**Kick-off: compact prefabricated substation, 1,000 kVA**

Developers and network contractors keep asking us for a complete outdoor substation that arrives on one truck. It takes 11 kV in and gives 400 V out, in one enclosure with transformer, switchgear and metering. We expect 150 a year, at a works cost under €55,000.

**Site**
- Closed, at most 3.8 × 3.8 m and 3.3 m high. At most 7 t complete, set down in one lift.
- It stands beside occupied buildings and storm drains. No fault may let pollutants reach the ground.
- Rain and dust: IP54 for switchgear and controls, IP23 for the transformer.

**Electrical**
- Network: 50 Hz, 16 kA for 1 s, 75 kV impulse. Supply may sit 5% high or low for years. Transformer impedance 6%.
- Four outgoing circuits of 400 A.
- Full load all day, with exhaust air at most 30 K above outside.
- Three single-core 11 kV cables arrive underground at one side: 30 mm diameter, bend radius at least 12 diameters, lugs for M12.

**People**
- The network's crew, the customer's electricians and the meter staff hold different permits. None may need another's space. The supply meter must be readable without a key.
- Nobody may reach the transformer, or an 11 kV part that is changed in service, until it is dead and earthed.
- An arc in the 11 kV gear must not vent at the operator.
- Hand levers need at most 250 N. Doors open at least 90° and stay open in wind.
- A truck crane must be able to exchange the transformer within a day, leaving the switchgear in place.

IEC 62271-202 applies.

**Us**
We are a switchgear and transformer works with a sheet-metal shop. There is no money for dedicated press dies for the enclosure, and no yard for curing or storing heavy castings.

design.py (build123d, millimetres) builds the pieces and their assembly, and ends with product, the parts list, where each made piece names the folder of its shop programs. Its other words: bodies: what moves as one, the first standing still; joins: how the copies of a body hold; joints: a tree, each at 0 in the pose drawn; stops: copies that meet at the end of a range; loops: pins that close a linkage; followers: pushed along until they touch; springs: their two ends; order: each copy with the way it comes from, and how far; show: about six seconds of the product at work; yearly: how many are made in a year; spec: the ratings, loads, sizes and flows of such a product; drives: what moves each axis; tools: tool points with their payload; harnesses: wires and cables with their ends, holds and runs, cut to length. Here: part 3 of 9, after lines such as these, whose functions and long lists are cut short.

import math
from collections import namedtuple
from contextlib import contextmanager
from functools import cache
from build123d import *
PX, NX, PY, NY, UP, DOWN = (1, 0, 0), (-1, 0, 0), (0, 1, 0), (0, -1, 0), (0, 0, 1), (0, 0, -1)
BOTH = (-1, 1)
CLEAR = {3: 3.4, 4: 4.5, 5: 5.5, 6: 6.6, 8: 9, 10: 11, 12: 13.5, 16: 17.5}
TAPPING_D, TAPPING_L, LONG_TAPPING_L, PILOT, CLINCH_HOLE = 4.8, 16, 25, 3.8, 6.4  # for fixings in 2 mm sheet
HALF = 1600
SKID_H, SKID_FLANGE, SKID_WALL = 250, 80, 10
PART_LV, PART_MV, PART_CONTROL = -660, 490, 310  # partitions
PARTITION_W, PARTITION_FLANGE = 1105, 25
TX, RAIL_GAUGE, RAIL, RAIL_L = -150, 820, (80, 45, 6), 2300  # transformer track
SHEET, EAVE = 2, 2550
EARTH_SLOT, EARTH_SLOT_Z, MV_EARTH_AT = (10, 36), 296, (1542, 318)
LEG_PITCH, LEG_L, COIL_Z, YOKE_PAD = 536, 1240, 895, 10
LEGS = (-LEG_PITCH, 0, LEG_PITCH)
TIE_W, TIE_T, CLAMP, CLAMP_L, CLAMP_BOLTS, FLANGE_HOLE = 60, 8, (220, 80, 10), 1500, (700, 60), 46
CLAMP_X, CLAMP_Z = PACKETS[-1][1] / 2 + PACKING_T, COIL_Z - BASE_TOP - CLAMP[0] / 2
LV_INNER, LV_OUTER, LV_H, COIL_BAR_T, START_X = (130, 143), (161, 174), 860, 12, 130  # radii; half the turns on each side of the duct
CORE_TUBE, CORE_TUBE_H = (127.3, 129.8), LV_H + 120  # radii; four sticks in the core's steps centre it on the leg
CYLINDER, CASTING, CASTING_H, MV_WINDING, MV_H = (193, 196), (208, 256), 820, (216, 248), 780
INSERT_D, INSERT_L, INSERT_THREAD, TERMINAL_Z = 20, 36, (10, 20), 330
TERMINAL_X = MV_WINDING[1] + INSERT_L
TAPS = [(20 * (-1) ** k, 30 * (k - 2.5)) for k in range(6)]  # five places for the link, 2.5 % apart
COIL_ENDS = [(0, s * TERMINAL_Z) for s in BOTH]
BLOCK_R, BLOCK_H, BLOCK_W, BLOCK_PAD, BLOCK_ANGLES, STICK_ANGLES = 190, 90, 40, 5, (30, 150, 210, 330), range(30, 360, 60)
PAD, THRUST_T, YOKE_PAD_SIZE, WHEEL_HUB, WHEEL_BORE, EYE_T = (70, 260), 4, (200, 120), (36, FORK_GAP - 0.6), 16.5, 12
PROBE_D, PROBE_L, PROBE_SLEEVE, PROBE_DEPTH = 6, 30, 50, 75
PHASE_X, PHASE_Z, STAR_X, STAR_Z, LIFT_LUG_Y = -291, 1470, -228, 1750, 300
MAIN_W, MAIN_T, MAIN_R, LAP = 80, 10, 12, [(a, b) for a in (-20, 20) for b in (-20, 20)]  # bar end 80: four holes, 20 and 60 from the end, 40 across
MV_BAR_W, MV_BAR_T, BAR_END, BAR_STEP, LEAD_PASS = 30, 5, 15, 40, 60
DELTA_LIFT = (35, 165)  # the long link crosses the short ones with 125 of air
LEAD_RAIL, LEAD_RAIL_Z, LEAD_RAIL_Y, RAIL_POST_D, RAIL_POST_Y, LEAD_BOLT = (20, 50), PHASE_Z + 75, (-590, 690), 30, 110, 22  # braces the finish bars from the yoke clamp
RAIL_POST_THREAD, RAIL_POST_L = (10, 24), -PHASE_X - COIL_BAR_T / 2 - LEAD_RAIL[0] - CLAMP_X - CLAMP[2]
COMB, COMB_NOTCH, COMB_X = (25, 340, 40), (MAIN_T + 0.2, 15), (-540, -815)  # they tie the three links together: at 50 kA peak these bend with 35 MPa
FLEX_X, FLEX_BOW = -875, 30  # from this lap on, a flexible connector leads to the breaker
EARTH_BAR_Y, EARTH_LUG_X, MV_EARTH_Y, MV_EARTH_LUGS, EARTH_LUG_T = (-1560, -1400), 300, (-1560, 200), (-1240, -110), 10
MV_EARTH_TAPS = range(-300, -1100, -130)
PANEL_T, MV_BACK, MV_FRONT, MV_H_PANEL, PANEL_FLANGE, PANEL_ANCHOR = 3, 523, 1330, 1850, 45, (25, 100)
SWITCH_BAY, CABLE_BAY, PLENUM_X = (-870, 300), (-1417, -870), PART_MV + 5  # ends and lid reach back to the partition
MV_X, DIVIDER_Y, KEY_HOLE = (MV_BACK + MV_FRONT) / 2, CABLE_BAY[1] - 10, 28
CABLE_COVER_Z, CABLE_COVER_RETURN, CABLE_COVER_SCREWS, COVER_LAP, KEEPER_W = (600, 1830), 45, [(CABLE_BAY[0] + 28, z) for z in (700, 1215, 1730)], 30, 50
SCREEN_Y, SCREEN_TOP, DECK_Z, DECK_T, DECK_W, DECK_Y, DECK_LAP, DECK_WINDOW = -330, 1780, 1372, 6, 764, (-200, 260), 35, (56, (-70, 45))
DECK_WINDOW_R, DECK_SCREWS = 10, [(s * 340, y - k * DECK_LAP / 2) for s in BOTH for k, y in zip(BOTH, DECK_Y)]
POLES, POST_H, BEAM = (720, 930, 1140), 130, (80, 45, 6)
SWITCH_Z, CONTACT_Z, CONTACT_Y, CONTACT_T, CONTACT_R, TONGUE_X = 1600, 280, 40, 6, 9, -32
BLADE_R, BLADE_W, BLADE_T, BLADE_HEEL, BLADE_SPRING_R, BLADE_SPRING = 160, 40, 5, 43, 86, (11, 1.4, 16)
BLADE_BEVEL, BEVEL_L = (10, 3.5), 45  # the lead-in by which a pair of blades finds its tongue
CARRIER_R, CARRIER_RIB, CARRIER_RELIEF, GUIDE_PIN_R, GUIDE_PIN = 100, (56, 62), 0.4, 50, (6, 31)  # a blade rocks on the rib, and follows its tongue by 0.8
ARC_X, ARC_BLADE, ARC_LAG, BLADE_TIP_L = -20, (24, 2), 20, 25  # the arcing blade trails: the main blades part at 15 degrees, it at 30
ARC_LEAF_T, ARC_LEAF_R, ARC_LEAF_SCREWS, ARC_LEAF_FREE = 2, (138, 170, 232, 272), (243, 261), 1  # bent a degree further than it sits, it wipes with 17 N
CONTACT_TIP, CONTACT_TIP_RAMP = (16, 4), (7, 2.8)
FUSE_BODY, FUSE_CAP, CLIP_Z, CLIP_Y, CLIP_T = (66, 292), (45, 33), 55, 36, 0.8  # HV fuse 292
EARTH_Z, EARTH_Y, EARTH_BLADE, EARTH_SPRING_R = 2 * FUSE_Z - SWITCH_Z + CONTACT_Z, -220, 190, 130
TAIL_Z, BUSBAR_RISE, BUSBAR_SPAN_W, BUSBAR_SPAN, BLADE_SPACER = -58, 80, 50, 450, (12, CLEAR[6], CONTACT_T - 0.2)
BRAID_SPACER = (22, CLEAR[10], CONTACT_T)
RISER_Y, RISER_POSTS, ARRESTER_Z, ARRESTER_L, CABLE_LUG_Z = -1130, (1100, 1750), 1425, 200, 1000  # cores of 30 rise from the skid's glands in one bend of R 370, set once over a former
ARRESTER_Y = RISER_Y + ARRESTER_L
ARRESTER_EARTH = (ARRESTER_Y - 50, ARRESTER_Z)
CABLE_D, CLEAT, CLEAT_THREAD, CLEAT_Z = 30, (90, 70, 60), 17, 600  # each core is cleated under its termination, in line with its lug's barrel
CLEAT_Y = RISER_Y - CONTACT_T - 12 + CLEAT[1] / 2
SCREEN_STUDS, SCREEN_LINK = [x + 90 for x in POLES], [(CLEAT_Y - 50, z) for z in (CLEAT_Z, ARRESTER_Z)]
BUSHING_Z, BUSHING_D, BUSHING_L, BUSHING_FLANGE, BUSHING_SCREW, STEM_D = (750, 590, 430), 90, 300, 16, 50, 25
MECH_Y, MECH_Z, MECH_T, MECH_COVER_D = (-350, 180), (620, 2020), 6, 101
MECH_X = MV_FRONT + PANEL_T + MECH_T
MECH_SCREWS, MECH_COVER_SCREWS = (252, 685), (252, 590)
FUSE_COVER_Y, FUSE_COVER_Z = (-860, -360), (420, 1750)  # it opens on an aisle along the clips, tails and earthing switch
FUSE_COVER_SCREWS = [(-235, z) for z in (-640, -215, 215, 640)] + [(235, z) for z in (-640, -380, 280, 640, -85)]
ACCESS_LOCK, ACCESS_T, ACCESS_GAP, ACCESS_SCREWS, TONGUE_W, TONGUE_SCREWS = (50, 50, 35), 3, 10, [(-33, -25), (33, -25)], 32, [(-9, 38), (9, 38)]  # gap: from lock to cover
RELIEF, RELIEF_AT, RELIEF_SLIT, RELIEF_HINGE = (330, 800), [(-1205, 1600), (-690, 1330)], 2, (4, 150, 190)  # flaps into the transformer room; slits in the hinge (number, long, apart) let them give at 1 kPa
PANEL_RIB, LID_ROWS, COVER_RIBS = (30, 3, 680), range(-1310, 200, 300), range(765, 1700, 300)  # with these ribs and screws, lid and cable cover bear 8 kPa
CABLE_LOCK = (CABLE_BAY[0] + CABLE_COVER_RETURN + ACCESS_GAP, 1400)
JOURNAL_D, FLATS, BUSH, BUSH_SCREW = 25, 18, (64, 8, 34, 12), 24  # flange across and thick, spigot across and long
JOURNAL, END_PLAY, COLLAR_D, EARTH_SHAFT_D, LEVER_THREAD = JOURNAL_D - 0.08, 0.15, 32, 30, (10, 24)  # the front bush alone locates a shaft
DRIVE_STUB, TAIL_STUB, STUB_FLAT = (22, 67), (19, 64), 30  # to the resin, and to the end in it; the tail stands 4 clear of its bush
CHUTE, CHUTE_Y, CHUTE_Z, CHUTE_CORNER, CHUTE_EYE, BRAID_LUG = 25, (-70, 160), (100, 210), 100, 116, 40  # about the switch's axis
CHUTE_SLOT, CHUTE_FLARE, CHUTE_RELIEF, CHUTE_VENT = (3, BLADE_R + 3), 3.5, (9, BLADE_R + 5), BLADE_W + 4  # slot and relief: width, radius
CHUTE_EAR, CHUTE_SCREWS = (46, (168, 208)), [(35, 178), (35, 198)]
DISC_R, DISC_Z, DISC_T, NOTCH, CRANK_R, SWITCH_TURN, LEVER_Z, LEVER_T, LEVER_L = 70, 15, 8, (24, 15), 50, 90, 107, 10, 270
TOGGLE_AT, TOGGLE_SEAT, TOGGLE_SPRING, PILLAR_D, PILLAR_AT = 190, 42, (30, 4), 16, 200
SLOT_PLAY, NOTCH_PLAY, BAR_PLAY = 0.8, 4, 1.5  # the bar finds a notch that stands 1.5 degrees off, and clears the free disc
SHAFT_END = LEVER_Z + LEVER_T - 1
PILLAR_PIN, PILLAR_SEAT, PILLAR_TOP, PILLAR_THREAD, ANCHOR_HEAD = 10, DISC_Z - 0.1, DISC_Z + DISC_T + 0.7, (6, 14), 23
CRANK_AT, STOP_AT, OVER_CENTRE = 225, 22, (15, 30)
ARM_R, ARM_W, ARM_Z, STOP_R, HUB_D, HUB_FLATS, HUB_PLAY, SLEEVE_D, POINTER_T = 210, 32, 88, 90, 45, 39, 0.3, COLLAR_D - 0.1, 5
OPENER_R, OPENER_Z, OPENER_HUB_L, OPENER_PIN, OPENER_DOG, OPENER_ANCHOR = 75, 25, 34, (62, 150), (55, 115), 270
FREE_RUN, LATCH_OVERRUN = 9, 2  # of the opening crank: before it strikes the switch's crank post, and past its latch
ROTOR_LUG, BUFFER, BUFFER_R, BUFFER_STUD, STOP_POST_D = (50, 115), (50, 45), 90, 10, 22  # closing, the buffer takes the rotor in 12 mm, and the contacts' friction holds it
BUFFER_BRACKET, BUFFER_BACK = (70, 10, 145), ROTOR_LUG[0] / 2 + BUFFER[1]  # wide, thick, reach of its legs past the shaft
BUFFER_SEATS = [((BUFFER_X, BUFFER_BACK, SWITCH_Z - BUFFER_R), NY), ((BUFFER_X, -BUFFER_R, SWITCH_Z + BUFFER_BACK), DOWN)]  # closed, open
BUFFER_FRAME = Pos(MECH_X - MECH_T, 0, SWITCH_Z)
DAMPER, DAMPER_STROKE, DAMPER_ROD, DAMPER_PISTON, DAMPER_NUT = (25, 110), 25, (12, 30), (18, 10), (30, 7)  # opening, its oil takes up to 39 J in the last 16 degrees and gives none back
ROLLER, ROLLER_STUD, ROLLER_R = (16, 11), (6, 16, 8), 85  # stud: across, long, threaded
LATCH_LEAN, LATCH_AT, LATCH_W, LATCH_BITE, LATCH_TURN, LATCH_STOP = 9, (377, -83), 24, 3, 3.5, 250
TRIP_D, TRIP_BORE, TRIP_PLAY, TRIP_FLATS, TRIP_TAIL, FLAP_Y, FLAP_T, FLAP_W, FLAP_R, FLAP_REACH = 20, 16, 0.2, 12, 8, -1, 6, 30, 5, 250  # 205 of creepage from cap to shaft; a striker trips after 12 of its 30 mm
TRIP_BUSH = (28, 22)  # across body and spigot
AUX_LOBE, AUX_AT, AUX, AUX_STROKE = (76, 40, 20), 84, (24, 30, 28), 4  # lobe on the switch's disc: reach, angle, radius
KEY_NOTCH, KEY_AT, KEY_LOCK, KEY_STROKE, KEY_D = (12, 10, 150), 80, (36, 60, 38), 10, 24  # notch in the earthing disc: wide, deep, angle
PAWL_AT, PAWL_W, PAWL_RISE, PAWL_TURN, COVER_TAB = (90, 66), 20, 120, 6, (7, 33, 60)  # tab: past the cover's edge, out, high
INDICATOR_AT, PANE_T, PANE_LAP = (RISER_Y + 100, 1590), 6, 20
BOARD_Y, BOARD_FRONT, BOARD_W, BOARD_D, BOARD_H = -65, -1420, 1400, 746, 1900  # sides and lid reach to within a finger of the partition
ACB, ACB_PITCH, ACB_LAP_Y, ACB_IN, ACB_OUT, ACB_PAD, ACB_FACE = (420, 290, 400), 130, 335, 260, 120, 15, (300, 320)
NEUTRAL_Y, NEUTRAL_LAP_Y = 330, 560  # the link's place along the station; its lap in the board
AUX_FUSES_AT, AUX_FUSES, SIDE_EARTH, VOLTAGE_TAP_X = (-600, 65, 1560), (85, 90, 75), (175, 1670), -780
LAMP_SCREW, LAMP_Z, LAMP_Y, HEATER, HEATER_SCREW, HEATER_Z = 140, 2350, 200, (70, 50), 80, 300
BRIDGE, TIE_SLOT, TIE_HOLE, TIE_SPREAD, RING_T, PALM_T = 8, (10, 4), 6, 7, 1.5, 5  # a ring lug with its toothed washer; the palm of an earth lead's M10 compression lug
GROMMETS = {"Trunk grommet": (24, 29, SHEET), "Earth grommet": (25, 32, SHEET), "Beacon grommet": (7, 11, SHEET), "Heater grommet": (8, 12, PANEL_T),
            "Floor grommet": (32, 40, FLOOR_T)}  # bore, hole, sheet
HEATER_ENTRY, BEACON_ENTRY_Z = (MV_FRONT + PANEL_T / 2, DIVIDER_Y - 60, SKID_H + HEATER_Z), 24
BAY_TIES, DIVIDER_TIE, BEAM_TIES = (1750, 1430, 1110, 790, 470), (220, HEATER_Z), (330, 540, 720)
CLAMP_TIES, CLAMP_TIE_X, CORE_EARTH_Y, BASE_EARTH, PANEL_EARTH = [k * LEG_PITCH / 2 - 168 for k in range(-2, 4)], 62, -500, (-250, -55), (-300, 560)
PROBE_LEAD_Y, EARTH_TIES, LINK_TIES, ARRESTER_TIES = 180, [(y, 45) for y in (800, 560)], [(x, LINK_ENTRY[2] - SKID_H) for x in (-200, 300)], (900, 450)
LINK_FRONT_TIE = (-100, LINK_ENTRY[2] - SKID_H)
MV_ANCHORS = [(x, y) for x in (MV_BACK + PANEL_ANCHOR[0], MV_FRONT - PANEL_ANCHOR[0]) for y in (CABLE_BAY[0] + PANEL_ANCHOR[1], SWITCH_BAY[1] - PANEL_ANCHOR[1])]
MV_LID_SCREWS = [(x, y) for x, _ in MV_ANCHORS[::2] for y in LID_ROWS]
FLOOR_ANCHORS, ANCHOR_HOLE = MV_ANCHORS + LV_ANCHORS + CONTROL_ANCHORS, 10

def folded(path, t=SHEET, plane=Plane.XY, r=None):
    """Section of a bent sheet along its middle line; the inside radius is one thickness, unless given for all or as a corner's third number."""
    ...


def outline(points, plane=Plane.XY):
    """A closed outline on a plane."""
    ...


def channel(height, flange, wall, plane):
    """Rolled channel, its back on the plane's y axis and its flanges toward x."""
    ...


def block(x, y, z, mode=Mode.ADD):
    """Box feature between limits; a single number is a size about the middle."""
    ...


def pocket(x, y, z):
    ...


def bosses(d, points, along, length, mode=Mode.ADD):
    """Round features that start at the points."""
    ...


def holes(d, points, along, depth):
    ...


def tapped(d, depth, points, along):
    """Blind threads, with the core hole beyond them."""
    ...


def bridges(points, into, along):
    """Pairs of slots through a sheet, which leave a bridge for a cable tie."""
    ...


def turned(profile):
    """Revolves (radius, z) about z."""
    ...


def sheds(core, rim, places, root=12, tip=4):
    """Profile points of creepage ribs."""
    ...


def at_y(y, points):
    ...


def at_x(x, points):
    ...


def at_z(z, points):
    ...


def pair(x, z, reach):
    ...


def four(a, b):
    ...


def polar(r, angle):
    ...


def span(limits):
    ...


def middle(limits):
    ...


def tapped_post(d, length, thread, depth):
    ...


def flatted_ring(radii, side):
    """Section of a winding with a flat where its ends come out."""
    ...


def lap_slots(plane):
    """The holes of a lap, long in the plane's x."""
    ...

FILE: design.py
def coil_bar(x, over, riser, lap_z, rail_z=None):
    """Welded along the foil's edge, led out over the coil and up to its lap, or on to the lead rail."""
    z, top = LV_H / 2 + over, rail_z + LEAD_RAIL[1] / 2 if rail_z else lap_z + MAIN_W / 2
    with BuildPart() as part:
        extrude(folded([(x, 20 - LV_H / 2), (x, z), (riser, z), (riser, top - COIL_Z)], COIL_BAR_T, Plane.XZ, r=2 * COIL_BAR_T), amount=MAIN_W / 2, both=True)
        extrude(lap_slots(Plane((riser, 0, lap_z - COIL_Z), x_dir=UP, z_dir=PX)), amount=COIL_BAR_T, both=True, mode=Mode.SUBTRACT)
        if rail_z:
            holes(CLEAR[10], at_x(riser - COIL_BAR_T / 2, pair(0, rail_z - COIL_Z, LEAD_BOLT)), PX, COIL_BAR_T)
    return part.part


@cache
def make_start_bar():
    return coil_bar(-START_X, 63, STAR_X, STAR_Z)


@cache
def make_finish_bar():
    return coil_bar(-LV_OUTER[1] - COIL_BAR_T / 2, 27, PHASE_X, PHASE_Z, LEAD_RAIL_Z)


@cache
def make_lead_rail():
    thick, height = LEAD_RAIL
    with BuildPart() as part:
        block((0, thick), LEAD_RAIL_Y, height)
        holes(CLEAR[10], [(0, leg + y, 0) for leg in LEGS for y in (-LEAD_BOLT, LEAD_BOLT, RAIL_POST_Y)], PX, thick)
    return part.part


@cache
def make_rail_post():
    return tapped_post(RAIL_POST_D, RAIL_POST_L, *RAIL_POST_THREAD)


@cache
def make_link_comb():
    """The floors of its notches, on z = 0, bear on the edges of the three links."""
    (thick, length, height), (width, depth) = COMB, COMB_NOTCH
    with BuildPart() as part:
        block(thick, length, (depth - height, depth))
        with GridLocations(0, ACB_PITCH, 1, 3):
            pocket(thick, width, (0, depth))
        holes(CLEAR[10], [(0, s * ACB_PITCH / 2, depth) for s in BOTH], DOWN, height)
    return part.part


@cache
def make_flexible_connector():
    """Copper foils with press-welded ends; it lies on a link's lap at the origin and bows back into the link's plane."""
    end, w = BOARD_FRONT + ACB_LAP_Y - FLEX_X, MAIN_W / 2
    path = [(w, MAIN_T), (-w - 10, MAIN_T), (-w - 40, FLEX_BOW), (end + w + 55, FLEX_BOW), (end + w + 10, 0), (end - w, 0)]
    with BuildPart() as part:
        extrude(folded(path, MAIN_T), amount=w, both=True)
        for x, y in ((0, MAIN_T), (end, 0)):
            holes(CLEAR[12], [(x + a, y - MAIN_T / 2, b) for a, b in LAP], PY, MAIN_T)
    return part.part


@cache
def make_duct_stick():
    with BuildPart() as part:
        Cylinder((LV_OUTER[0] - LV_INNER[1]) / 2, LV_H)
    return part.part


@cache
def make_core_tube():
    """Insulates the LV coil from leg and tie plates, and centres it; the flat lies under the start bar."""
    flat = START_X - COIL_BAR_T / 2 - LV_INNER[0]
    with BuildPart() as part:
        for r, mode in zip(CORE_TUBE[::-1], (Mode.ADD, Mode.SUBTRACT)):
            with BuildSketch() as section:
                Circle(r)
                with Locations((-r - flat, 0)):
                    Rectangle(r, r, align=(Align.MAX, Align.CENTER), mode=Mode.SUBTRACT)
            extrude(section.sketch, amount=CORE_TUBE_H / 2, both=True, mode=mode)
    return part.part


def sleeve(outside, bore, length):
    with BuildPart() as part:
        with BuildSketch():
            Circle(outside / 2)
            Circle(bore / 2, mode=Mode.SUBTRACT)
        extrude(amount=length)
    return part.part


@cache
def make_insulating_cylinder():
    return sleeve(2 * CYLINDER[1], 2 * CYLINDER[0], LV_H)


@cache
def make_mv_winding():
    with BuildPart() as part:
        extrude(flatted_ring(MV_WINDING, 1), amount=MV_H / 2, both=True)
    return part.part


@cache
def make_mv_coil_casting():
    with BuildPart() as part:
        Cylinder(CASTING[1], CASTING_H)
        fillet(part.edges().filter_by(GeomType.CIRCLE), 6)
        extrude(outline([(240, -70), (TERMINAL_X - 14, -50), (TERMINAL_X - 14, 50), (240, 70)]), amount=CASTING_H / 2 - 10, both=True)
        bosses(44, at_x(MV_WINDING[1], COIL_ENDS), PX, INSERT_L - 2)
        bosses(32, at_x(MV_WINDING[1], TAPS), PX, INSERT_L - 2)
        Hole(CASTING[0])
        add(make_mv_winding(), mode=Mode.SUBTRACT)
        holes(INSERT_D, at_x(MV_WINDING[1], COIL_ENDS + TAPS), PX, INSERT_L)
    return part.part


@cache
def make_brass_insert():
    """Knurled, tapped M10; its mouth lies on z = 0."""
    with BuildPart() as part:
        bosses(INSERT_D, [(0, 0, 0)], DOWN, INSERT_L)
        tapped(*INSERT_THREAD, [(0, 0, 0)], DOWN)
    return part.part


@cache
def make_coil_block():
    """Carries both windings; the tab sets the gap between them, and the ribs lengthen the creepage."""
    step = BLOCK_H + (LV_H - CASTING_H) / 2
    steps = [(LV_INNER[0], 0), (CASTING[1], 0), (CASTING[1], step), (CASTING[0] - 1.5, step), (CASTING[0] - 1.5, step + 20), (CYLINDER[1], step + 20), (CYLINDER[1], BLOCK_H), (LV_INNER[0], BLOCK_H)]
    with BuildPart() as part:
        extrude(outline([(r - BLOCK_R, z) for r, z in steps], Plane.XZ), amount=BLOCK_W / 2, both=True)
        with Locations(*[(0, 0, z) for z in (25, 50, 75)]):
            block((CYLINDER[1] + 4 - BLOCK_R, CASTING[1] + 10 - BLOCK_R), BLOCK_W + 20, 8)
    return part.part


def pad(length, thick):
    """Lies under or over the blocks on one side of the three coils."""
    with BuildPart() as part:
        with BuildSketch():
            RectangleRounded(PAD[0], length, 10)
        extrude(amount=thick)
    return part.part


@cache
def make_coil_pad():
    return pad(PAD[1] + 2 * LEG_PITCH, BLOCK_PAD)


@cache
def make_thrust_plate():
    """The ties of the probes' leads pass through it and the clamp above."""
    x = polar(BLOCK_R, BLOCK_ANGLES[0])[0] - CLAMP_X - CLAMP_TIE_X
    with BuildPart() as part:
        add(pad(CLAMP_L, THRUST_T))
        holes(TIE_HOLE, [(x, leg - PROBE_LEAD_Y + s * TIE_SPREAD, 0) for leg in LEGS for s in BOTH], UP, THRUST_T)
    return part.part


@cache
def make_temperature_probe():
    with BuildPart() as part:
        bosses(PROBE_D, [(0, 0, 0)], UP, PROBE_L)
        bosses(PROBE_D - 1, [(0, 0, PROBE_L)], UP, PROBE_SLEEVE)
    return part.part


def mv_bar(path, length):
    """Flat bar along x from a hole at the origin to one at that length."""
    with BuildPart() as part:
        extrude(folded([(x, z + MV_BAR_T / 2) for x, z in path], MV_BAR_T, Plane.XZ), amount=MV_BAR_W / 2, both=True)
        holes(CLEAR[10], [(0, 0, path[0][1]), (length, 0, path[-1][1])], UP, MV_BAR_T)  # bar end 30
    return part.part


def delta_link(legs, lift):
    length = math.hypot(legs * LEG_PITCH, 2 * TERMINAL_Z)
    return mv_bar([(-BAR_END, 0), (BAR_STEP, 0), (BAR_STEP + lift, lift), (length - BAR_STEP - lift, lift), (length - BAR_STEP, 0), (length + BAR_END, 0)], length)


@cache
def make_short_delta_link():
    return delta_link(1, DELTA_LIFT[0])


@cache
def make_long_delta_link():
    return delta_link(2, DELTA_LIFT[1])


@cache
def make_tap_link():
    length = math.dist(*TAPS[:2])
    return mv_bar([(-BAR_END, 0), (length + BAR_END, 0)], length)


def cranked_bar(length, step, lift):
    return mv_bar([(-BAR_END, 0), (step, 0), (step, lift), (length + BAR_END, lift)], length)


def mv_lead(leg, bushing_z):
    """From a coil's lower terminal to its wall bushing: L1, L2 and L3 to the back, middle and front leg, as on the LV side (Dyn11)."""
    length, lift = math.hypot(leg, SKID_H + RAIL[2] + COIL_Z - TERMINAL_Z - bushing_z), PART_MV - BUSHING_L / 2 - TX - TERMINAL_X - 2 * MV_BAR_T
    if leg:
        return cranked_bar(length, BAR_STEP, lift)
    return mv_bar([(-BAR_END, 0), (BAR_STEP, 0), (BAR_STEP, LEAD_PASS), (length - BAR_STEP, LEAD_PASS), (length - BAR_STEP, lift), (length + BAR_END, lift)], length)


@cache
def make_middle_mv_lead():
    return mv_lead(LEGS[1], BUSHING_Z[1])


@cache
def make_back_mv_lead():
    return mv_lead(LEGS[2], BUSHING_Z[0])


@cache
def make_front_mv_lead():
    return mv_lead(LEGS[0], BUSHING_Z[2])


@cache
def make_star_bar():
    with BuildPart() as part:
        block((-MAIN_T, 0), 2 * LEG_PITCH + MAIN_W, MAIN_W)
        with Locations(*[(0, y, 0) for y in (*LEGS, NEUTRAL_Y - MAIN_W)]):
            holes(CLEAR[12], at_x(0, LAP), NX, MAIN_T)
    return part.part


def lv_link(x, across, lap):
    """On edge: from its lap on the transformer at x across to its pole, then toward -x to its lap in the board."""
    m, run = -MAIN_T / 2, x - BOARD_FRONT - lap
    with BuildPart() as part:
        extrude(folded([(m, -math.copysign(MAIN_W / 2, across)), (m, across), (-run - MAIN_W / 2, across)], MAIN_T, r=MAIN_R), amount=MAIN_W / 2, both=True)
        holes(6, [(VOLTAGE_TAP_X - x, across + m, 0)], PY, MAIN_T)
        for end in (Plane.YZ.offset(m), Plane((-run, across, 0), x_dir=PX, z_dir=PY)):
            extrude(lap_slots(end), amount=MAIN_T, both=True, mode=Mode.SUBTRACT)
    return part.part


def phase_link(k):
    return lv_link(TX + PHASE_X - COIL_BAR_T / 2, BOARD_Y + (k - 1) * ACB_PITCH - LEGS[k], FLEX_X - BOARD_FRONT)


@cache
def make_front_lv_link():
    return phase_link(0)


@cache
def make_middle_lv_link():
    return phase_link(1)


@cache
def make_back_lv_link():
    return phase_link(2)


@cache
def make_neutral_link():
    return lv_link(TX + STAR_X - COIL_BAR_T / 2 - MAIN_T, MAIN_W, NEUTRAL_LAP_Y)


# ======================================================================== earthing
@cache
def make_earth_lug():
    m = EARTH_LUG_T / 2
    with BuildPart() as part:
        extrude(folded([(60, m), (m, m), (m, MV_EARTH_AT[1] - SKID_H + 17)], EARTH_LUG_T, Plane.YZ, MAIN_R), amount=20, both=True)
        holes(10, [(0, 0, z - SKID_H) for z in (EARTH_SLOT_Z, MV_EARTH_AT[1])], PY, EARTH_LUG_T)
    return part.part


@cache
def make_main_earth_bar():
    """Tapped for the earth leads; its ends lie behind the slots in the sill."""
    x, reach, m = RAIL_GAUGE / 2, span(EARTH_BAR_Y), -MAIN_T / 2
    with BuildPart() as part:
        extrude(folded([(-x, -reach), (-x, m), (x, m), (x, -reach)], MAIN_T, r=MAIN_R), amount=MV_BAR_W / 2, both=True)
        holes(CLEAR[10], at_y(0, pair(0, 0, EARTH_LUG_X)), NY, MAIN_T)
        holes(10, [(k * EARTH_LUG_X / 3, 0, 0) for k in range(-2, 3)], NY, MAIN_T)
        holes(CLEAR[10], [(-RAIL_GAUGE, BAR_END - reach, 0)], PX, 2 * RAIL_GAUGE)
    return part.part


@cache
def make_mv_earth_bar():
    with BuildPart() as part:
        block(MV_EARTH_Y, (-MAIN_T, 0), MV_BAR_W)
        holes(CLEAR[10], [(x, 0, 0) for x in (MV_EARTH_Y[0] + BAR_END, *MV_EARTH_LUGS)], NY, MAIN_T)
        holes(10, [(x, 0, 0) for x in MV_EARTH_TAPS], NY, MAIN_T)
    return part.part


# ======================================================================== MV panel
def panel_sheet(bay, inward):
    """Upright sheet with its inner face on x = 0 and flanges at floor and lid; leaves the part open for cut-outs."""
    m = PANEL_T / 2
    extrude(folded([(inward * PANEL_FLANGE, m), (-inward * m, m), (-inward * m, MV_H_PANEL - m), (inward * PANEL_FLANGE, MV_H_PANEL - m)], PANEL_T, Plane.XZ), amount=span(bay) / 2, both=True)
    places = [(inward * PANEL_ANCHOR[0], y - middle(bay)) for _, y in MV_ANCHORS[:2] if bay[0] < y < bay[1]]
    holes(ANCHOR_HOLE, at_z(0, places), UP, PANEL_T)
    holes(6, [(inward * PANEL_ANCHOR[0], y - middle(bay), MV_H_PANEL) for y in LID_ROWS if bay[0] < y < bay[1]], DOWN, PANEL_T)


def bush_seat(x):
    """Holes for the trip shaft and for both switch shafts' bushes, in the station's y and z."""
    holes(TRIP_BUSH[1] + 0.1, [trip_frame().position + Vector(x - MECH_X, 0, 0)], NX, MECH_T)
    with Locations((x, 0, SWITCH_Z), (x, EARTH_Y, EARTH_Z)):
        holes(BUSH[2] + 0.2, [(0, 0, 0)], NX, MECH_T)
        holes(6, [(0, s * BUSH_SCREW, 0) for s in BOTH], NX, MECH_T)


def relief_window(bay):
    """Faces its flap in the partition."""
    with Locations(*[(0, y - middle(bay), z - SKID_H) for y, z in RELIEF_AT if bay[0] < y < bay[1]]):
        pocket(3 * PANEL_T, *RELIEF)


@cache
def make_switch_bay_back():
    with BuildPart() as part:
        panel_sheet(SWITCH_BAY, 1)
        relief_window(SWITCH_BAY)
        with Locations((0, -middle(SWITCH_BAY), -SKID_H)):
            pocket(3 * PANEL_T, 200, (BUSHING_Z[2] - 90, BUSHING_Z[0] + 90))
            bush_seat(0)
    return part.part


@cache
def make_switch_bay_front():
    with BuildPart() as part:
        panel_sheet(SWITCH_BAY, -1)
        for y, z, screws in ((MECH_Y, MECH_Z, four(*MECH_SCREWS) + four(*MECH_COVER_SCREWS)), (FUSE_COVER_Y, FUSE_COVER_Z, FUSE_COVER_SCREWS)):
            with Locations((0, middle(y) - middle(SWITCH_BAY), middle(z) - SKID_H)):
                pocket(3 * PANEL_T, span(y) - 2 * COVER_LAP, span(z) - 2 * COVER_LAP)
                holes(6, at_x(0, screws), PX, PANEL_T)
        holes(CLEAR[10], [(0, PANEL_EARTH[0] - middle(SWITCH_BAY), PANEL_EARTH[1] - SKID_H)], PX, PANEL_T)
    return part.part


@cache
def make_cable_bay_back():
    with BuildPart() as part:
        panel_sheet(CABLE_BAY, 1)
        relief_window(CABLE_BAY)
    return part.part


@cache
def make_cable_bay_front():
    with BuildPart() as part:
        panel_sheet(CABLE_BAY, -1)
        with Locations((0, -middle(CABLE_BAY), -SKID_H)):
            holes(6, at_x(0, CABLE_COVER_SCREWS), PX, PANEL_T)
            holes(CLEAR[10], at_x(0, [ARRESTER_EARTH, *SCREEN_LINK]), PX, PANEL_T)
            for d, screws in ((5, ACCESS_SCREWS), (8, TONGUE_SCREWS)):
                holes(d, [(0, CABLE_LOCK[0] - y, CABLE_LOCK[1] + z) for z, y in screws], PX, PANEL_T)
            with Locations(*at_x(0, [INDICATOR_AT])):
                pocket(3 * PANEL_T, 92, 92)  # cutout 92
        y = HEATER_ENTRY[1] - middle(CABLE_BAY)
        holes(GROMMETS["Heater grommet"][1], [(0, y, HEATER_Z)], PX, PANEL_T)
        bridges([(0, y, z) for z in BAY_TIES] + [(0, ARRESTER_EARTH[0] - middle(CABLE_BAY), z) for z in ARRESTER_TIES], PX, UP)
        bridges(at_x(0, [LINK_FRONT_TIE]), PX, PY)
    return part.part


@cache
def make_switch_bay_end():
    with BuildPart() as part:
        block((PLENUM_X - MV_X, MV_FRONT - MV_X), (0, PANEL_T), (0, MV_H_PANEL))
    return part.part


@cache
def make_cable_bay_end():
    """The cables are made off through its opening, from the side door."""
    with BuildPart() as part:
        add(make_switch_bay_end())
        pocket(MV_FRONT - MV_BACK - 4 * COVER_LAP, 3 * PANEL_T, tuple(z - s * COVER_LAP - SKID_H for s, z in zip(BOTH, CABLE_COVER_Z)))
        bridges(at_y(0, LINK_TIES), PY, PX)
    return part.part


@cache
def make_cable_cover():
    """Slides in behind its keeper and is screwed to the panel's front, where a lock holds it until the feeder is earthed at its far end."""
    m = 1.5 * PANEL_T
    with BuildPart() as part:
        extrude(folded([(PLENUM_X + 5 - MV_FRONT, -m), (m, -m), (m, CABLE_COVER_RETURN)], PANEL_T), amount=span(CABLE_COVER_Z))
        holes(CLEAR[6], [(PANEL_T, y - CABLE_BAY[0], z - CABLE_COVER_Z[0]) for y, z in CABLE_COVER_SCREWS], PX, PANEL_T)
        holes(5, [(PANEL_T, CABLE_LOCK[0] - y - CABLE_BAY[0], CABLE_LOCK[1] + z - CABLE_COVER_Z[0]) for z, y in TONGUE_SCREWS], PX, PANEL_T)
    return part.part


@cache
def make_cover_keeper():
    """Stands on the partition at x = 0 and laps the cable cover."""
    m = PANEL_T / 2
    with BuildPart() as part:
        extrude(folded([(m, -PARTITION_FLANGE), (m, -m), (KEEPER_W, -m)], PANEL_T), amount=span(CABLE_COVER_Z))
    return part.part

@cache
def make_mv_panel_lid():
    """Notched for the flanges of the partition."""
    x, y = MV_FRONT - MV_X + PANEL_T + SHEET, middle((CABLE_BAY[0], SWITCH_BAY[1]))
    with BuildPart() as part:
        extrude(folded([(PLENUM_X - MV_X, SHEET / 2), (x, SHEET / 2), (x, -20)], plane=Plane.XZ), amount=SWITCH_BAY[1] + PANEL_T - y, both=True)
        with Locations((-MV_X, -y, 0)):
            holes(CLEAR[6], at_z(0, MV_LID_SCREWS), UP, SHEET)
            with Locations((PLENUM_X, SHEET + PARTITION_W - HALF, 0)):
                pocket(2 * PARTITION_FLANGE, 12, 3 * SHEET)
    return part.part


@cache
def make_panel_rib():
    """An angle that is welded on by the toe of its upright leg."""
    leg, t, length = PANEL_RIB
    with BuildPart() as part:
        block(length, (0, leg), (0, t))
        block(length, (0, t), (0, leg))
    return part.part


@cache
def make_plenum_baffle():
    """Parts the room behind the back sheets, so that gas from the cable bay and the busbars can't reach the fuse aisle."""
    with BuildPart() as part:
        block((PLENUM_X - 2 + PANEL_T - MV_BACK, 0), PANEL_T, (2 * PANEL_T, MV_H_PANEL - 2 * PANEL_T))
    return part.part


@cache
def make_busbar_screen():
    """With the deck it shuts busbars and load switch off from the fuses and their aisle."""
    m, top = -SHEET / 2, SCREEN_TOP - DECK_Z
    with BuildPart() as part:
        extrude(folded([(DIVIDER_Y + SHEET, top), (SCREEN_Y, top), (SCREEN_Y, m), (SWITCH_BAY[1], m)], plane=Plane.YZ), amount=MV_FRONT - MV_X, both=True)
        pocket(DECK_W + 12, (DECK_Y[0] + DECK_LAP, DECK_Y[1] - DECK_LAP), 3 * SHEET)
        holes(PILOT, at_z(0, DECK_SCREWS), DOWN, SHEET)
    return part.part


@cache
def make_switch_deck():
    """The tongues of the fuse contacts pass it with 25 of air, and their arc chutes lie over the windows."""
    width, y = DECK_WINDOW
    with BuildPart() as part:
        block(DECK_W, DECK_Y, (0, DECK_T))
        with BuildSketch(), Locations(*[(x + TONGUE_X - MV_X, middle(y)) for x in POLES]):
            RectangleRounded(width, span(y), DECK_WINDOW_R)
        extrude(amount=DECK_T, mode=Mode.SUBTRACT)
        holes(CLEAR[5], at_z(0, DECK_SCREWS), UP, DECK_T)
    return part.part


def earth_angle(places, studs):
    """Lies along a beam of the cable bay, with holes at these x, and turns onto the panel's front, with studs at these y from its face."""
    m = MV_BAR_T / 2
    with BuildPart() as part:
        extrude(folded([(POLES[0] - MV_FRONT - 2 * BAR_END, m), (-m, m), (-m, min(studs) - BAR_END)], MV_BAR_T), amount=MV_BAR_W / 2, both=True)
        holes(CLEAR[10], [(x - MV_FRONT, 0, 0) for x in places], PY, MV_BAR_T)
        holes(CLEAR[10], [(0, y, 0) for y in studs], NX, MV_BAR_T)
    return part.part


@cache
def make_arrester_earth_bar():
    """Lies under the feet of the arresters."""
    return earth_angle(POLES, [y - ARRESTER_Y for y, _ in (ARRESTER_EARTH, SCREEN_LINK[1])])


@cache
def make_screen_earth_bar():
    """Lies under the cleats, with a stud beside each for the cable's screen."""
    return earth_angle([*POLES, *SCREEN_STUDS], [SCREEN_LINK[0][0] - CLEAT_Y])


@cache
def make_screen_earth_link():
    length = ARRESTER_Z - CLEAT_Z
    return mv_bar([(-BAR_END, 0), (length + BAR_END, 0)], length)


@cache
def make_cleat_rail():
    with BuildPart() as part:
        extrude(channel(*BEAM, Plane.YZ), amount=MV_FRONT - MV_BACK)
        holes(CLEAR[10], [(x - MV_BACK, 0, 0) for x in (*POLES, *SCREEN_STUDS)], PY, BEAM[2])
    return part.part


@cache
def make_cable_cleat():
    """Its foot lies on y = 0; both halves and their bolts are drawn as one"""
    width, depth, height = CLEAT
    with BuildPart() as part:
        block(width, (-depth + 15, 0), height)
        bosses(depth - 10, [(0, -depth / 2, -height / 2)], UP, height)
        holes(CABLE_D, [(0, -depth / 2, -height / 2)], UP, height)
        holes(10, [(0, 0, 0)], NY, CLEAT_THREAD)
        bosses(16, at_y(15 - depth, pair(0, 0, width / 2 - 10)), NY, 8)
    return part.part


@cache
def make_bay_divider():
    x = (MV_FRONT - MV_BACK - SHEET) / 2
    with BuildPart() as part:
        extrude(folded([(-x, -30), (-x, SHEET / 2), (x, SHEET / 2), (x, -30)], plane=Plane.XY.offset(10)), amount=SWITCH_Z + CONTACT_Z + BUSBAR_RISE - SKID_H - 150)
        holes(PILOT, [(s * HEATER_SCREW, 0, HEATER_Z) for s in BOTH], PY, SHEET)
        bridges(at_y(0, [DIVIDER_TIE]), PY, PX)
        holes(KEY_HOLE, [(pole - MV_X, 0, ARRESTER_Z - SKID_H) for pole in POLES], PY, SHEET)  # for a socket; the arresters' beam lies behind them
        with Locations(*at_y(0, pair(0, ARRESTER_Z - SKID_H, x))):
            pocket(6 * SHEET, 2 * BEAM[1], BEAM[0] + 2)
    return part.part


@cache
def make_insulator_beam():
    """The panel is slung by the uppermost beam of each bay."""
    with BuildPart() as part:
        extrude(channel(*BEAM, Plane.YZ), amount=MV_FRONT - MV_BACK)
        holes(CLEAR[10], [(x - MV_BACK, 0, 0) for x in POLES], PY, BEAM[2])
        holes(TIE_HOLE, [(x, BEAM[1] - 14, -BEAM[0] / 2) for x in BEAM_TIES], UP, BEAM[2])
    return part.part


def ribbed_post(socket, depth):
    with BuildPart() as part:
        turned([(0, 0), (35, 0), (35, 10), (25, 16), *sheds(25, 38, range(30, 120, 20)), (25, POST_H), (0, POST_H)])
        holes(socket, [(0, 0, 0), (0, 0, POST_H - depth)], UP, depth)
    return part.part


@cache
def make_post_insulator():
    return ribbed_post(INSERT_D, INSERT_L)


@cache
def make_voltage_sensor():
    return ribbed_post(*INSERT_THREAD)


def fixed_contact(toward, clip=0):
    """Angle on a post insulator; its tongue points up or down to the rotor (toward), or out to the earthing blades."""
    m, w, tip = CONTACT_T / 2, BLADE_W / 2, CONTACT_Z - BLADE_R + 35
    tongue, across = (TONGUE_X - m, TONGUE_X + m), (-CONTACT_Y - w, w - CONTACT_Y)
    with BuildPart() as part:
        extrude(folded([(w, -m), (TONGUE_X, -m), (TONGUE_X, across[0] if toward else across[0] - 40)], CONTACT_T, r=CONTACT_R), amount=25, both=True)
        if toward:
            block(tongue, across, (0, toward * tip))
            block(tongue, (-CONTACT_Y, -CONTACT_Y - toward * CHUTE_EAR[0]), tuple(toward * (CONTACT_Z - r) for r in CHUTE_EAR[1]))
            holes(CLEAR[6], [(tongue[0], -CONTACT_Y - toward * y, toward * (CONTACT_Z - r)) for y, r in CHUTE_SCREWS], PX, CONTACT_T)
            holes(6, [(tongue[0], -CONTACT_Y, toward * (CONTACT_Z - r)) for r in ARC_LEAF_SCREWS], PX, CONTACT_T)
        else:
            block(tongue, across, (0, TAIL_Z - 17))
            holes(CLEAR[10], [(tongue[0], -CONTACT_Y, TAIL_Z)], PX, CONTACT_T)
        if clip:
            block(BLADE_W - 10, (-CONTACT_T, 0), (0, clip * (CLIP_Z + 15)))
            holes(8, [(0, 0, clip * CLIP_Z)], NY, CONTACT_T)
        holes(CLEAR[10], [(0, 0, 0)], NY, CONTACT_T)
    return part.part


@cache
def make_line_contact():
    return fixed_contact(-1)


@cache
def make_fuse_contact():
    return fixed_contact(1, -1)


@cache
def make_earthing_contact():
    return fixed_contact(0, 1)


@cache
def make_arc_chute():
    """Stands beside a tongue, about the switch's axis. The arcing blade draws the arc 100 mm through the 3 mm slot, whose walls gas and blow it out through the vent."""
    (near, far), (mouth, top), face = CHUTE_Y, CHUTE_Z, -CONTACT_T / 2
    with BuildPart() as part:
        extrude(outline([(near, mouth), (far, mouth), (far, top - CHUTE_CORNER), (far - CHUTE_CORNER, top), (near, top)], Plane.YZ.offset(face)), amount=-CHUTE)
        holes(2 * CHUTE_EYE, [(face, 0, 0)], NX, CHUTE)
        holes(2 * CHUTE_RELIEF[1], [(face, 0, 0)], NX, CHUTE_RELIEF[0])  # the main blades pass outside
        holes(2 * CHUTE_SLOT[1], [(ARC_X + CHUTE_SLOT[0] / 2, 0, 0)], NX, CHUTE_SLOT[0])
        pocket((face, ARC_X - CHUTE_SLOT[0] / 2), CHUTE_VENT, CHUTE_Z)  # the arcing contact lies in the vent
        extrude(outline([(ARC_X - CHUTE_FLARE, mouth), (ARC_X + CHUTE_FLARE, mouth), (ARC_X, mouth + CHUTE_FLARE)], Plane.XZ), amount=-far, mode=Mode.SUBTRACT)
        holes(6, at_x(face, CHUTE_SCREWS), NX, CHUTE)
    return part.part


@cache
def make_arcing_contact():
    """A leaf on the tongue's side, about the switch's axis; it presses its tip on the arcing blade."""
    root, end = -(CONTACT_T + ARC_LEAF_T) / 2, ARC_X + (ARC_BLADE[1] + ARC_LEAF_T) / 2 + CONTACT_TIP[1]
    with BuildPart() as part:
        extrude(folded(list(zip((end, end, root, root), ARC_LEAF_R)), ARC_LEAF_T, Plane.XZ, 3 * ARC_LEAF_T), amount=BLADE_W / 2, both=True)
        holes(CLEAR[6], [(-CONTACT_T / 2, 0, r) for r in ARC_LEAF_SCREWS], NX, ARC_LEAF_T)
    return part.part


@cache
def make_contact_tip():
    """Ramped at both ends; its back lies on x = 0."""
    (height, t), (run, drop), w = CONTACT_TIP, CONTACT_TIP_RAMP, BLADE_W / 2
    with BuildPart() as part:
        extrude(outline([(0, -w), (0, w), (drop - t, w), (-t, w - run), (-t, run - w), (drop - t, -w)]), amount=height)
    return part.part


@cache
def make_arcing_blade():
    """Makes first and breaks last at both ends; the guide pins bond it to the carrier."""
    width, t = ARC_BLADE
    with BuildPart() as part:
        with BuildSketch(Plane.YZ):
            Rectangle(width, 2 * (BLADE_R - BLADE_TIP_L), rotation=ARC_LAG)
            SlotCenterToCenter(2 * GUIDE_PIN_R, 3 * GUIDE_PIN[0], rotation=90)
        extrude(amount=t / 2, both=True)
        holes(GUIDE_PIN[0] + 0.1, [(-t / 2, 0, s * GUIDE_PIN_R) for s in BOTH], PX, t)
    return part.part


@cache
def make_blade_tip():
    width, t = ARC_BLADE
    with BuildPart() as part:
        block(t, width, (-BLADE_TIP_L, 0))
        fillet(part.edges().filter_by(Axis.X).group_by(Axis.Z)[-1], width / 4)
    return part.part


def carrier_blank():
    with BuildPart() as part:
        with BuildSketch(Plane.YZ):
            RectangleRounded(BLADE_W, 2 * CARRIER_R, 6)
        extrude(amount=CONTACT_T / 2, both=True)
        for d, r in ((GUIDE_PIN[0] + 0.1, GUIDE_PIN_R), (CLEAR[6], BLADE_SPRING_R)):
            holes(d, [(-CONTACT_T / 2, 0, s * r) for s in BOTH], PX, CONTACT_T)
    return part.part


@cache
def make_blade_carrier():
    """Cast into the rotor. The blades bear on its ribs, and when the switch is open they close onto its relieved ends."""
    face, blank = CONTACT_T / 2, carrier_blank()
    with BuildPart() as part:
        add(blank)
        for side, end in four(1, 1):
            for inner, outer in ((BLADE_HEEL - 1, CARRIER_RIB[0]), (CARRIER_RIB[1], CARRIER_R)):
                pocket((side * face, side * (face - CARRIER_RELIEF)), BLADE_W, (end * inner, end * outer))
    return part.part


@cache
def make_guide_pin():
    with BuildPart() as part:
        bosses(GUIDE_PIN[0], [(0, 0, 0)], UP, GUIDE_PIN[1])
    return part.part


def lead_in(face, edge, z):
    """Bevels a blade's face on that side (1 or -1) along its edge at y, between two heights."""
    (width, depth), x = BLADE_BEVEL, face * BLADE_T / 2
    extrude(outline([(x, edge), (x - face * depth, edge), (x, edge - math.copysign(width, edge))], Plane.XY.offset(z[0])), amount=span(z), mode=Mode.SUBTRACT)


@cache
def make_switch_blade():
    """Floats between the carrier's rib and the tongue, with its forked heel on the guide pin; its bevelled face looks toward +x."""
    with BuildPart() as part:
        with BuildSketch(Plane.YZ):
            with Locations((0, BLADE_HEEL)):
                RectangleRounded(BLADE_W, BLADE_R - BLADE_HEEL, 10, align=(Align.CENTER, Align.MIN))
            SlotCenterToCenter(2 * GUIDE_PIN_R, GUIDE_PIN[0] + 0.4, rotation=90, mode=Mode.SUBTRACT)
        extrude(amount=BLADE_T / 2, both=True)
        holes(CLEAR[6], [(-BLADE_T, 0, BLADE_SPRING_R)], PX, 2 * BLADE_T)
        for s in BOTH:
            lead_in(1, s * BLADE_W / 2, (BLADE_R - BEVEL_L, BLADE_R))
    return part.part


@cache
def make_contact_spring():
    outside, wire, fitted = BLADE_SPRING
    return sleeve(outside, outside - 2 * wire, fitted)


def flats(z, across=FLATS):
    for s in BOTH:
        pocket(2 * across, (s * across / 2, s * across), z)


def drive_end():
    """Front journal, and flats for disc and lever; z = 0 is the face of the mechanism plate."""
    bosses(JOURNAL, [(0, 0, SHAFT_END)], DOWN, SHAFT_END + DRIVE_STUB[1])
    flats((DISC_Z, SHAFT_END))
    tapped(*LEVER_THREAD, [(0, 0, SHAFT_END)], DOWN)


@cache
def make_drive_stub():
    with BuildPart() as part:
        drive_end()
        bosses(COLLAR_D, [(0, 0, -DRIVE_STUB[0])], UP, DRIVE_STUB[0] - BUSH[3] - END_PLAY)
        flats((-DRIVE_STUB[1], STUB_FLAT - DRIVE_STUB[1]))
    return part.part


@cache
def make_tail_stub():
    """z = 0 is the inner face of the back sheet."""
    with BuildPart() as part:
        bosses(JOURNAL, [(0, 0, -BUSH[3])], UP, BUSH[3] + TAIL_STUB[1])
        flats((TAIL_STUB[1] - STUB_FLAT, TAIL_STUB[1]))
    return part.part


def shaft_frame(earthing, closed=False):
    """On the mechanism plate: z out along the shaft, x toward the other shaft when the switch is open."""
    main, earth = Vector(MECH_X, 0, SWITCH_Z), Vector(MECH_X, EARTH_Y, EARTH_Z)
    here, there = (earth, main) if earthing else (main, earth)
    return Plane(here, x_dir=there - here, z_dir=PX).location * Rot(0, 0, SWITCH_TURN * closed)


def latch_frame():
    """About the load switch's shaft, x along the latch."""
    return shaft_frame(False) * Rot(0, 0, -LATCH_LEAN)


def trip_frame():
    """On the mechanism plate: z out along the trip shaft, x toward the fuses."""
    return Plane((latch_frame() * Pos(*LATCH_AT)).position, x_dir=PY, z_dir=PX).location


def blade_places():
    return [x + TONGUE_X + s * (CONTACT_T + BLADE_T) / 2 for x in POLES for s in BOTH]


def pole_frames():
    """On the switch's axis, in the plane of each pole's tongues."""
    return [Pos(x + TONGUE_X, 0, SWITCH_Z) for x in POLES]


def rotor_conductors():
    """Carriers and arcing blades as they lie in the rotor."""
    return [Pos(-MV_BACK, 0, -SWITCH_Z) * at * piece for at in pole_frames() for piece in (make_blade_carrier(), Pos(ARC_X, 0, 0) * make_arcing_blade())]


@cache
def make_switch_rotor():
    """Cast round carriers, arcing blades and both stubs; it lies along x from the back sheet, and its lug swings between buffer and shock absorber."""
    home = Pos(-MV_BACK, 0, -SWITCH_Z)
    profile = [(0, TAIL_STUB[0]), (30, TAIL_STUB[0])]
    for x in (p + TONGUE_X - MV_BACK for p in POLES):
        profile += [*sheds(30, 45, (x - 85, x - 60)), (30, x - 42), (40, x - 32), (40, x + 25), (30, x + 35), *sheds(30, 45, (x + 60, x + 85))]
    end, (side, reach) = MECH_X - DRIVE_STUB[0] - MV_BACK, ROTOR_LUG
    with BuildPart() as part:
        revolve(outline([(x, r) for r, x in [*profile, (30, end), (0, end)]]), Axis.X)
        with BuildSketch(Plane.YZ.offset(end)):
            RectangleRounded(side, reach, 3, align=(Align.CENTER, Align.MAX))
            Circle(40)
        extrude(amount=-side)
        add(rotor_conductors(), mode=Mode.SUBTRACT)
        add(home * shaft_frame(False, True) * make_drive_stub(), mode=Mode.SUBTRACT)
        add(Rot(0, 90, 0) * make_tail_stub(), mode=Mode.SUBTRACT)
    return part.part


@cache
def make_earthing_shaft():
    back = MV_BACK - MECH_X
    with BuildPart() as part:
        drive_end()
        bosses(JOURNAL, [(0, 0, back - BUSH[3])], UP, 40)
        bosses(EARTH_SHAFT_D, [(0, 0, back + TAIL_STUB[0])], UP, -back - TAIL_STUB[0] - BUSH[3] - END_PLAY)
    return part.part


def earthing_blade(spring_hole, face):
    with BuildPart() as part:
        with BuildSketch(Plane.YZ):
            RectangleRounded(MV_BAR_W, EARTH_BLADE, 8, align=(Align.CENTER, Align.MAX))
            Circle(24)
            SlotCenterToCenter(2 * BRAID_LUG, 28, rotation=90)
            Circle(EARTH_SHAFT_D / 2 + 0.05, mode=Mode.SUBTRACT)
        extrude(amount=BLADE_T / 2, both=True)
        holes(CLEAR[10], [(-BLADE_T / 2, 0, BRAID_LUG)], PX, BLADE_T)
        holes(spring_hole, [(-BLADE_T / 2, 0, -EARTH_SPRING_R)], PX, BLADE_T)
        lead_in(face, MV_BAR_W / 2, (-EARTH_BLADE, BEVEL_L - EARTH_BLADE))
    return part.part


@cache
def make_earthing_blade():
    """Tapped for the screw of the contact spring."""
    return earthing_blade(6, -1)


@cache
def make_pressure_blade():
    return earthing_blade(CLEAR[6], 1)


@cache
def make_blade_spacer():
    """Keeps an open pair of blades nearly as far apart as the tongue is thick."""
    return sleeve(*BLADE_SPACER)


@cache
def make_braid_spacer():
    return sleeve(*BRAID_SPACER)


@cache
def make_shaft_bush():
    flange, thick, spigot, length = BUSH
    bore, nose = JOURNAL_D / 2, DISC_Z - END_PLAY
    with BuildPart() as part:
        turned([(bore, 1 - length), (bore + 1, -length), (spigot / 2, -length), (spigot / 2, 0), (flange / 2, 0), (flange / 2, thick), (spigot / 2, thick),
                (spigot / 2, nose), (bore + 1, nose), (bore, nose - 1)])
        holes(CLEAR[6], [(0, s * BUSH_SCREW, 0) for s in BOTH], UP, thick)
    return part.part


@cache
def make_trip_bush():
    (body, spigot), bore, nose = (d / 2 for d in TRIP_BUSH), TRIP_BORE / 2, DISC_Z - END_PLAY
    with BuildPart() as part:
        turned([(bore, -MECH_T), (spigot, -MECH_T), (spigot, 0), (body, 0), (body, nose), (bore, nose)])
    return part.part


def disc():
    """Notched for the interlock bar."""
    with BuildSketch() as section:
        Circle(DISC_R)
        with Locations((DISC_R, 0)):
            Rectangle(2 * NOTCH[1], NOTCH[0] + NOTCH_PLAY, mode=Mode.SUBTRACT)
        add(flatted_hole(), mode=Mode.SUBTRACT)
    return section.sketch


@cache
def make_switch_disc():
    """The stop pillar runs in its slot."""
    with BuildPart() as part:
        extrude(disc(), amount=DISC_T)
        extrude(arc_slot(CRANK_R, 270 - SWITCH_TURN, SWITCH_TURN), amount=DISC_T, mode=Mode.SUBTRACT)
        holes(6, at_z(0, [polar(CRANK_R, 180 - SWITCH_TURN / 2)]), UP, DISC_T)
        with Locations(Rot(0, 0, KEY_NOTCH[2])):
            pocket((DISC_R - KEY_NOTCH[1], DISC_R), KEY_NOTCH[0], (0, DISC_T))
    return part.part


@cache
def make_latch_disc():
    """Carries the crank post; its lobe presses the auxiliary switch while the load switch is closed."""
    reach, angle, r = AUX_LOBE
    with BuildPart() as part:
        extrude(disc(), amount=DISC_T)
        bosses(2 * r, at_z(0, [polar(reach - r, angle)]), UP, DISC_T)
        holes(PILLAR_PIN + 0.2, at_z(0, [polar(CRANK_R, CRANK_AT)]), UP, DISC_T)
    return part.part


@cache
def make_opening_crank():
    """While it is latched, the switch's crank post swings freely in its slot; tripped, the slot's end drives the post."""
    with BuildPart() as part:
        with BuildSketch():
            Circle(OPENER_R)
            with Locations(polar(ROLLER_R / 2, 270 - LATCH_LEAN)):
                SlotCenterToCenter(ROLLER_R, ARM_W, rotation=270 - LATCH_LEAN)
            add(arc_slot(CRANK_R, CRANK_AT - FREE_RUN, SWITCH_TURN + 2 * FREE_RUN, PILLAR_D), mode=Mode.SUBTRACT)
            Circle(HUB_D / 2 + 0.1, mode=Mode.SUBTRACT)
        extrude(amount=DISC_T)
        holes(PILLAR_PIN + 0.2, at_z(0, [polar(*OPENER_PIN), polar(*OPENER_DOG)]), UP, DISC_T)
        holes(ROLLER_STUD[0], at_z(0, [polar(ROLLER_R, 270 - LATCH_LEAN)]), UP, DISC_T)  # H7
    return part.part


@cache
def make_opening_hub():
    return sleeve(HUB_D, COLLAR_D, OPENER_HUB_L)


def pawl_frame():
    """On the mechanism plate: z out along the pawl's pivot, y up."""
    return Plane((shaft_frame(True) * Pos(*PAWL_AT)).position, x_dir=PY, z_dir=PX).location


@cache
def make_cover_pawl():
    """The fuse cover's tab holds it back. With the cover off, the weight of its tail drops the nose into the earthing disc's notch, and the earth stays on."""
    (x, y), w, lean = PAWL_AT, NOTCH[0] / 2 - 1, (pawl_frame().inverse() * shaft_frame(True)).orientation.Z
    nose, edge, tail = DISC_R + BAR_PLAY - y, DISC_R + BAR_PLAY + 9 - y, FUSE_COVER_Y[1] + COVER_TAB[0] + PAWL_W / 2 - pawl_frame().position.Y
    with BuildPart() as part:
        with BuildSketch():
            with Locations(Rot(0, 0, lean)):
                Polygon((0, edge + PAWL_W), (-x - w, edge + PAWL_W), (-x - w, nose), (w - x, nose), (w - x, edge), (-2 * PAWL_W, edge), (0, -PAWL_W / 2), align=None)
            with Locations((0, PAWL_RISE / 2)):
                SlotCenterToCenter(PAWL_RISE, 1.5 * PAWL_W, rotation=90)
            with Locations((tail / 2, PAWL_RISE)):
                SlotCenterToCenter(-tail, PAWL_W)
            Circle(PILLAR_PIN / 2 + 0.15, mode=Mode.SUBTRACT)
        extrude(amount=DISC_T)
    return part.part


@cache
def make_buffer_bracket():
    """Stands on edge behind the mechanism plate, about the switch's axis."""
    width, t, reach = BUFFER_BRACKET
    m = BUFFER_BACK + t / 2
    with BuildPart() as part:
        extrude(folded([(m, -reach), (m, m), (-reach, m)], t, Plane.YZ, 2 * t), amount=-width)
        with Locations(BUFFER_FRAME.inverse()):
            for d, (p, out) in zip((BUFFER_STUD, DAMPER[0] + 0.5), BUFFER_SEATS):
                holes(d, [p], -Vector(out), t)
    return part.part


@cache
def make_rubber_buffer():
    with BuildPart() as part:
        bosses(BUFFER[0], [(0, 0, 0)], UP, BUFFER[1])
        fillet(part.edges().sort_by(Axis.Z)[-1], 3)
        bosses(BUFFER_STUD, [(0, 0, 0)], DOWN, BUFFER_BRACKET[1])
    return part.part
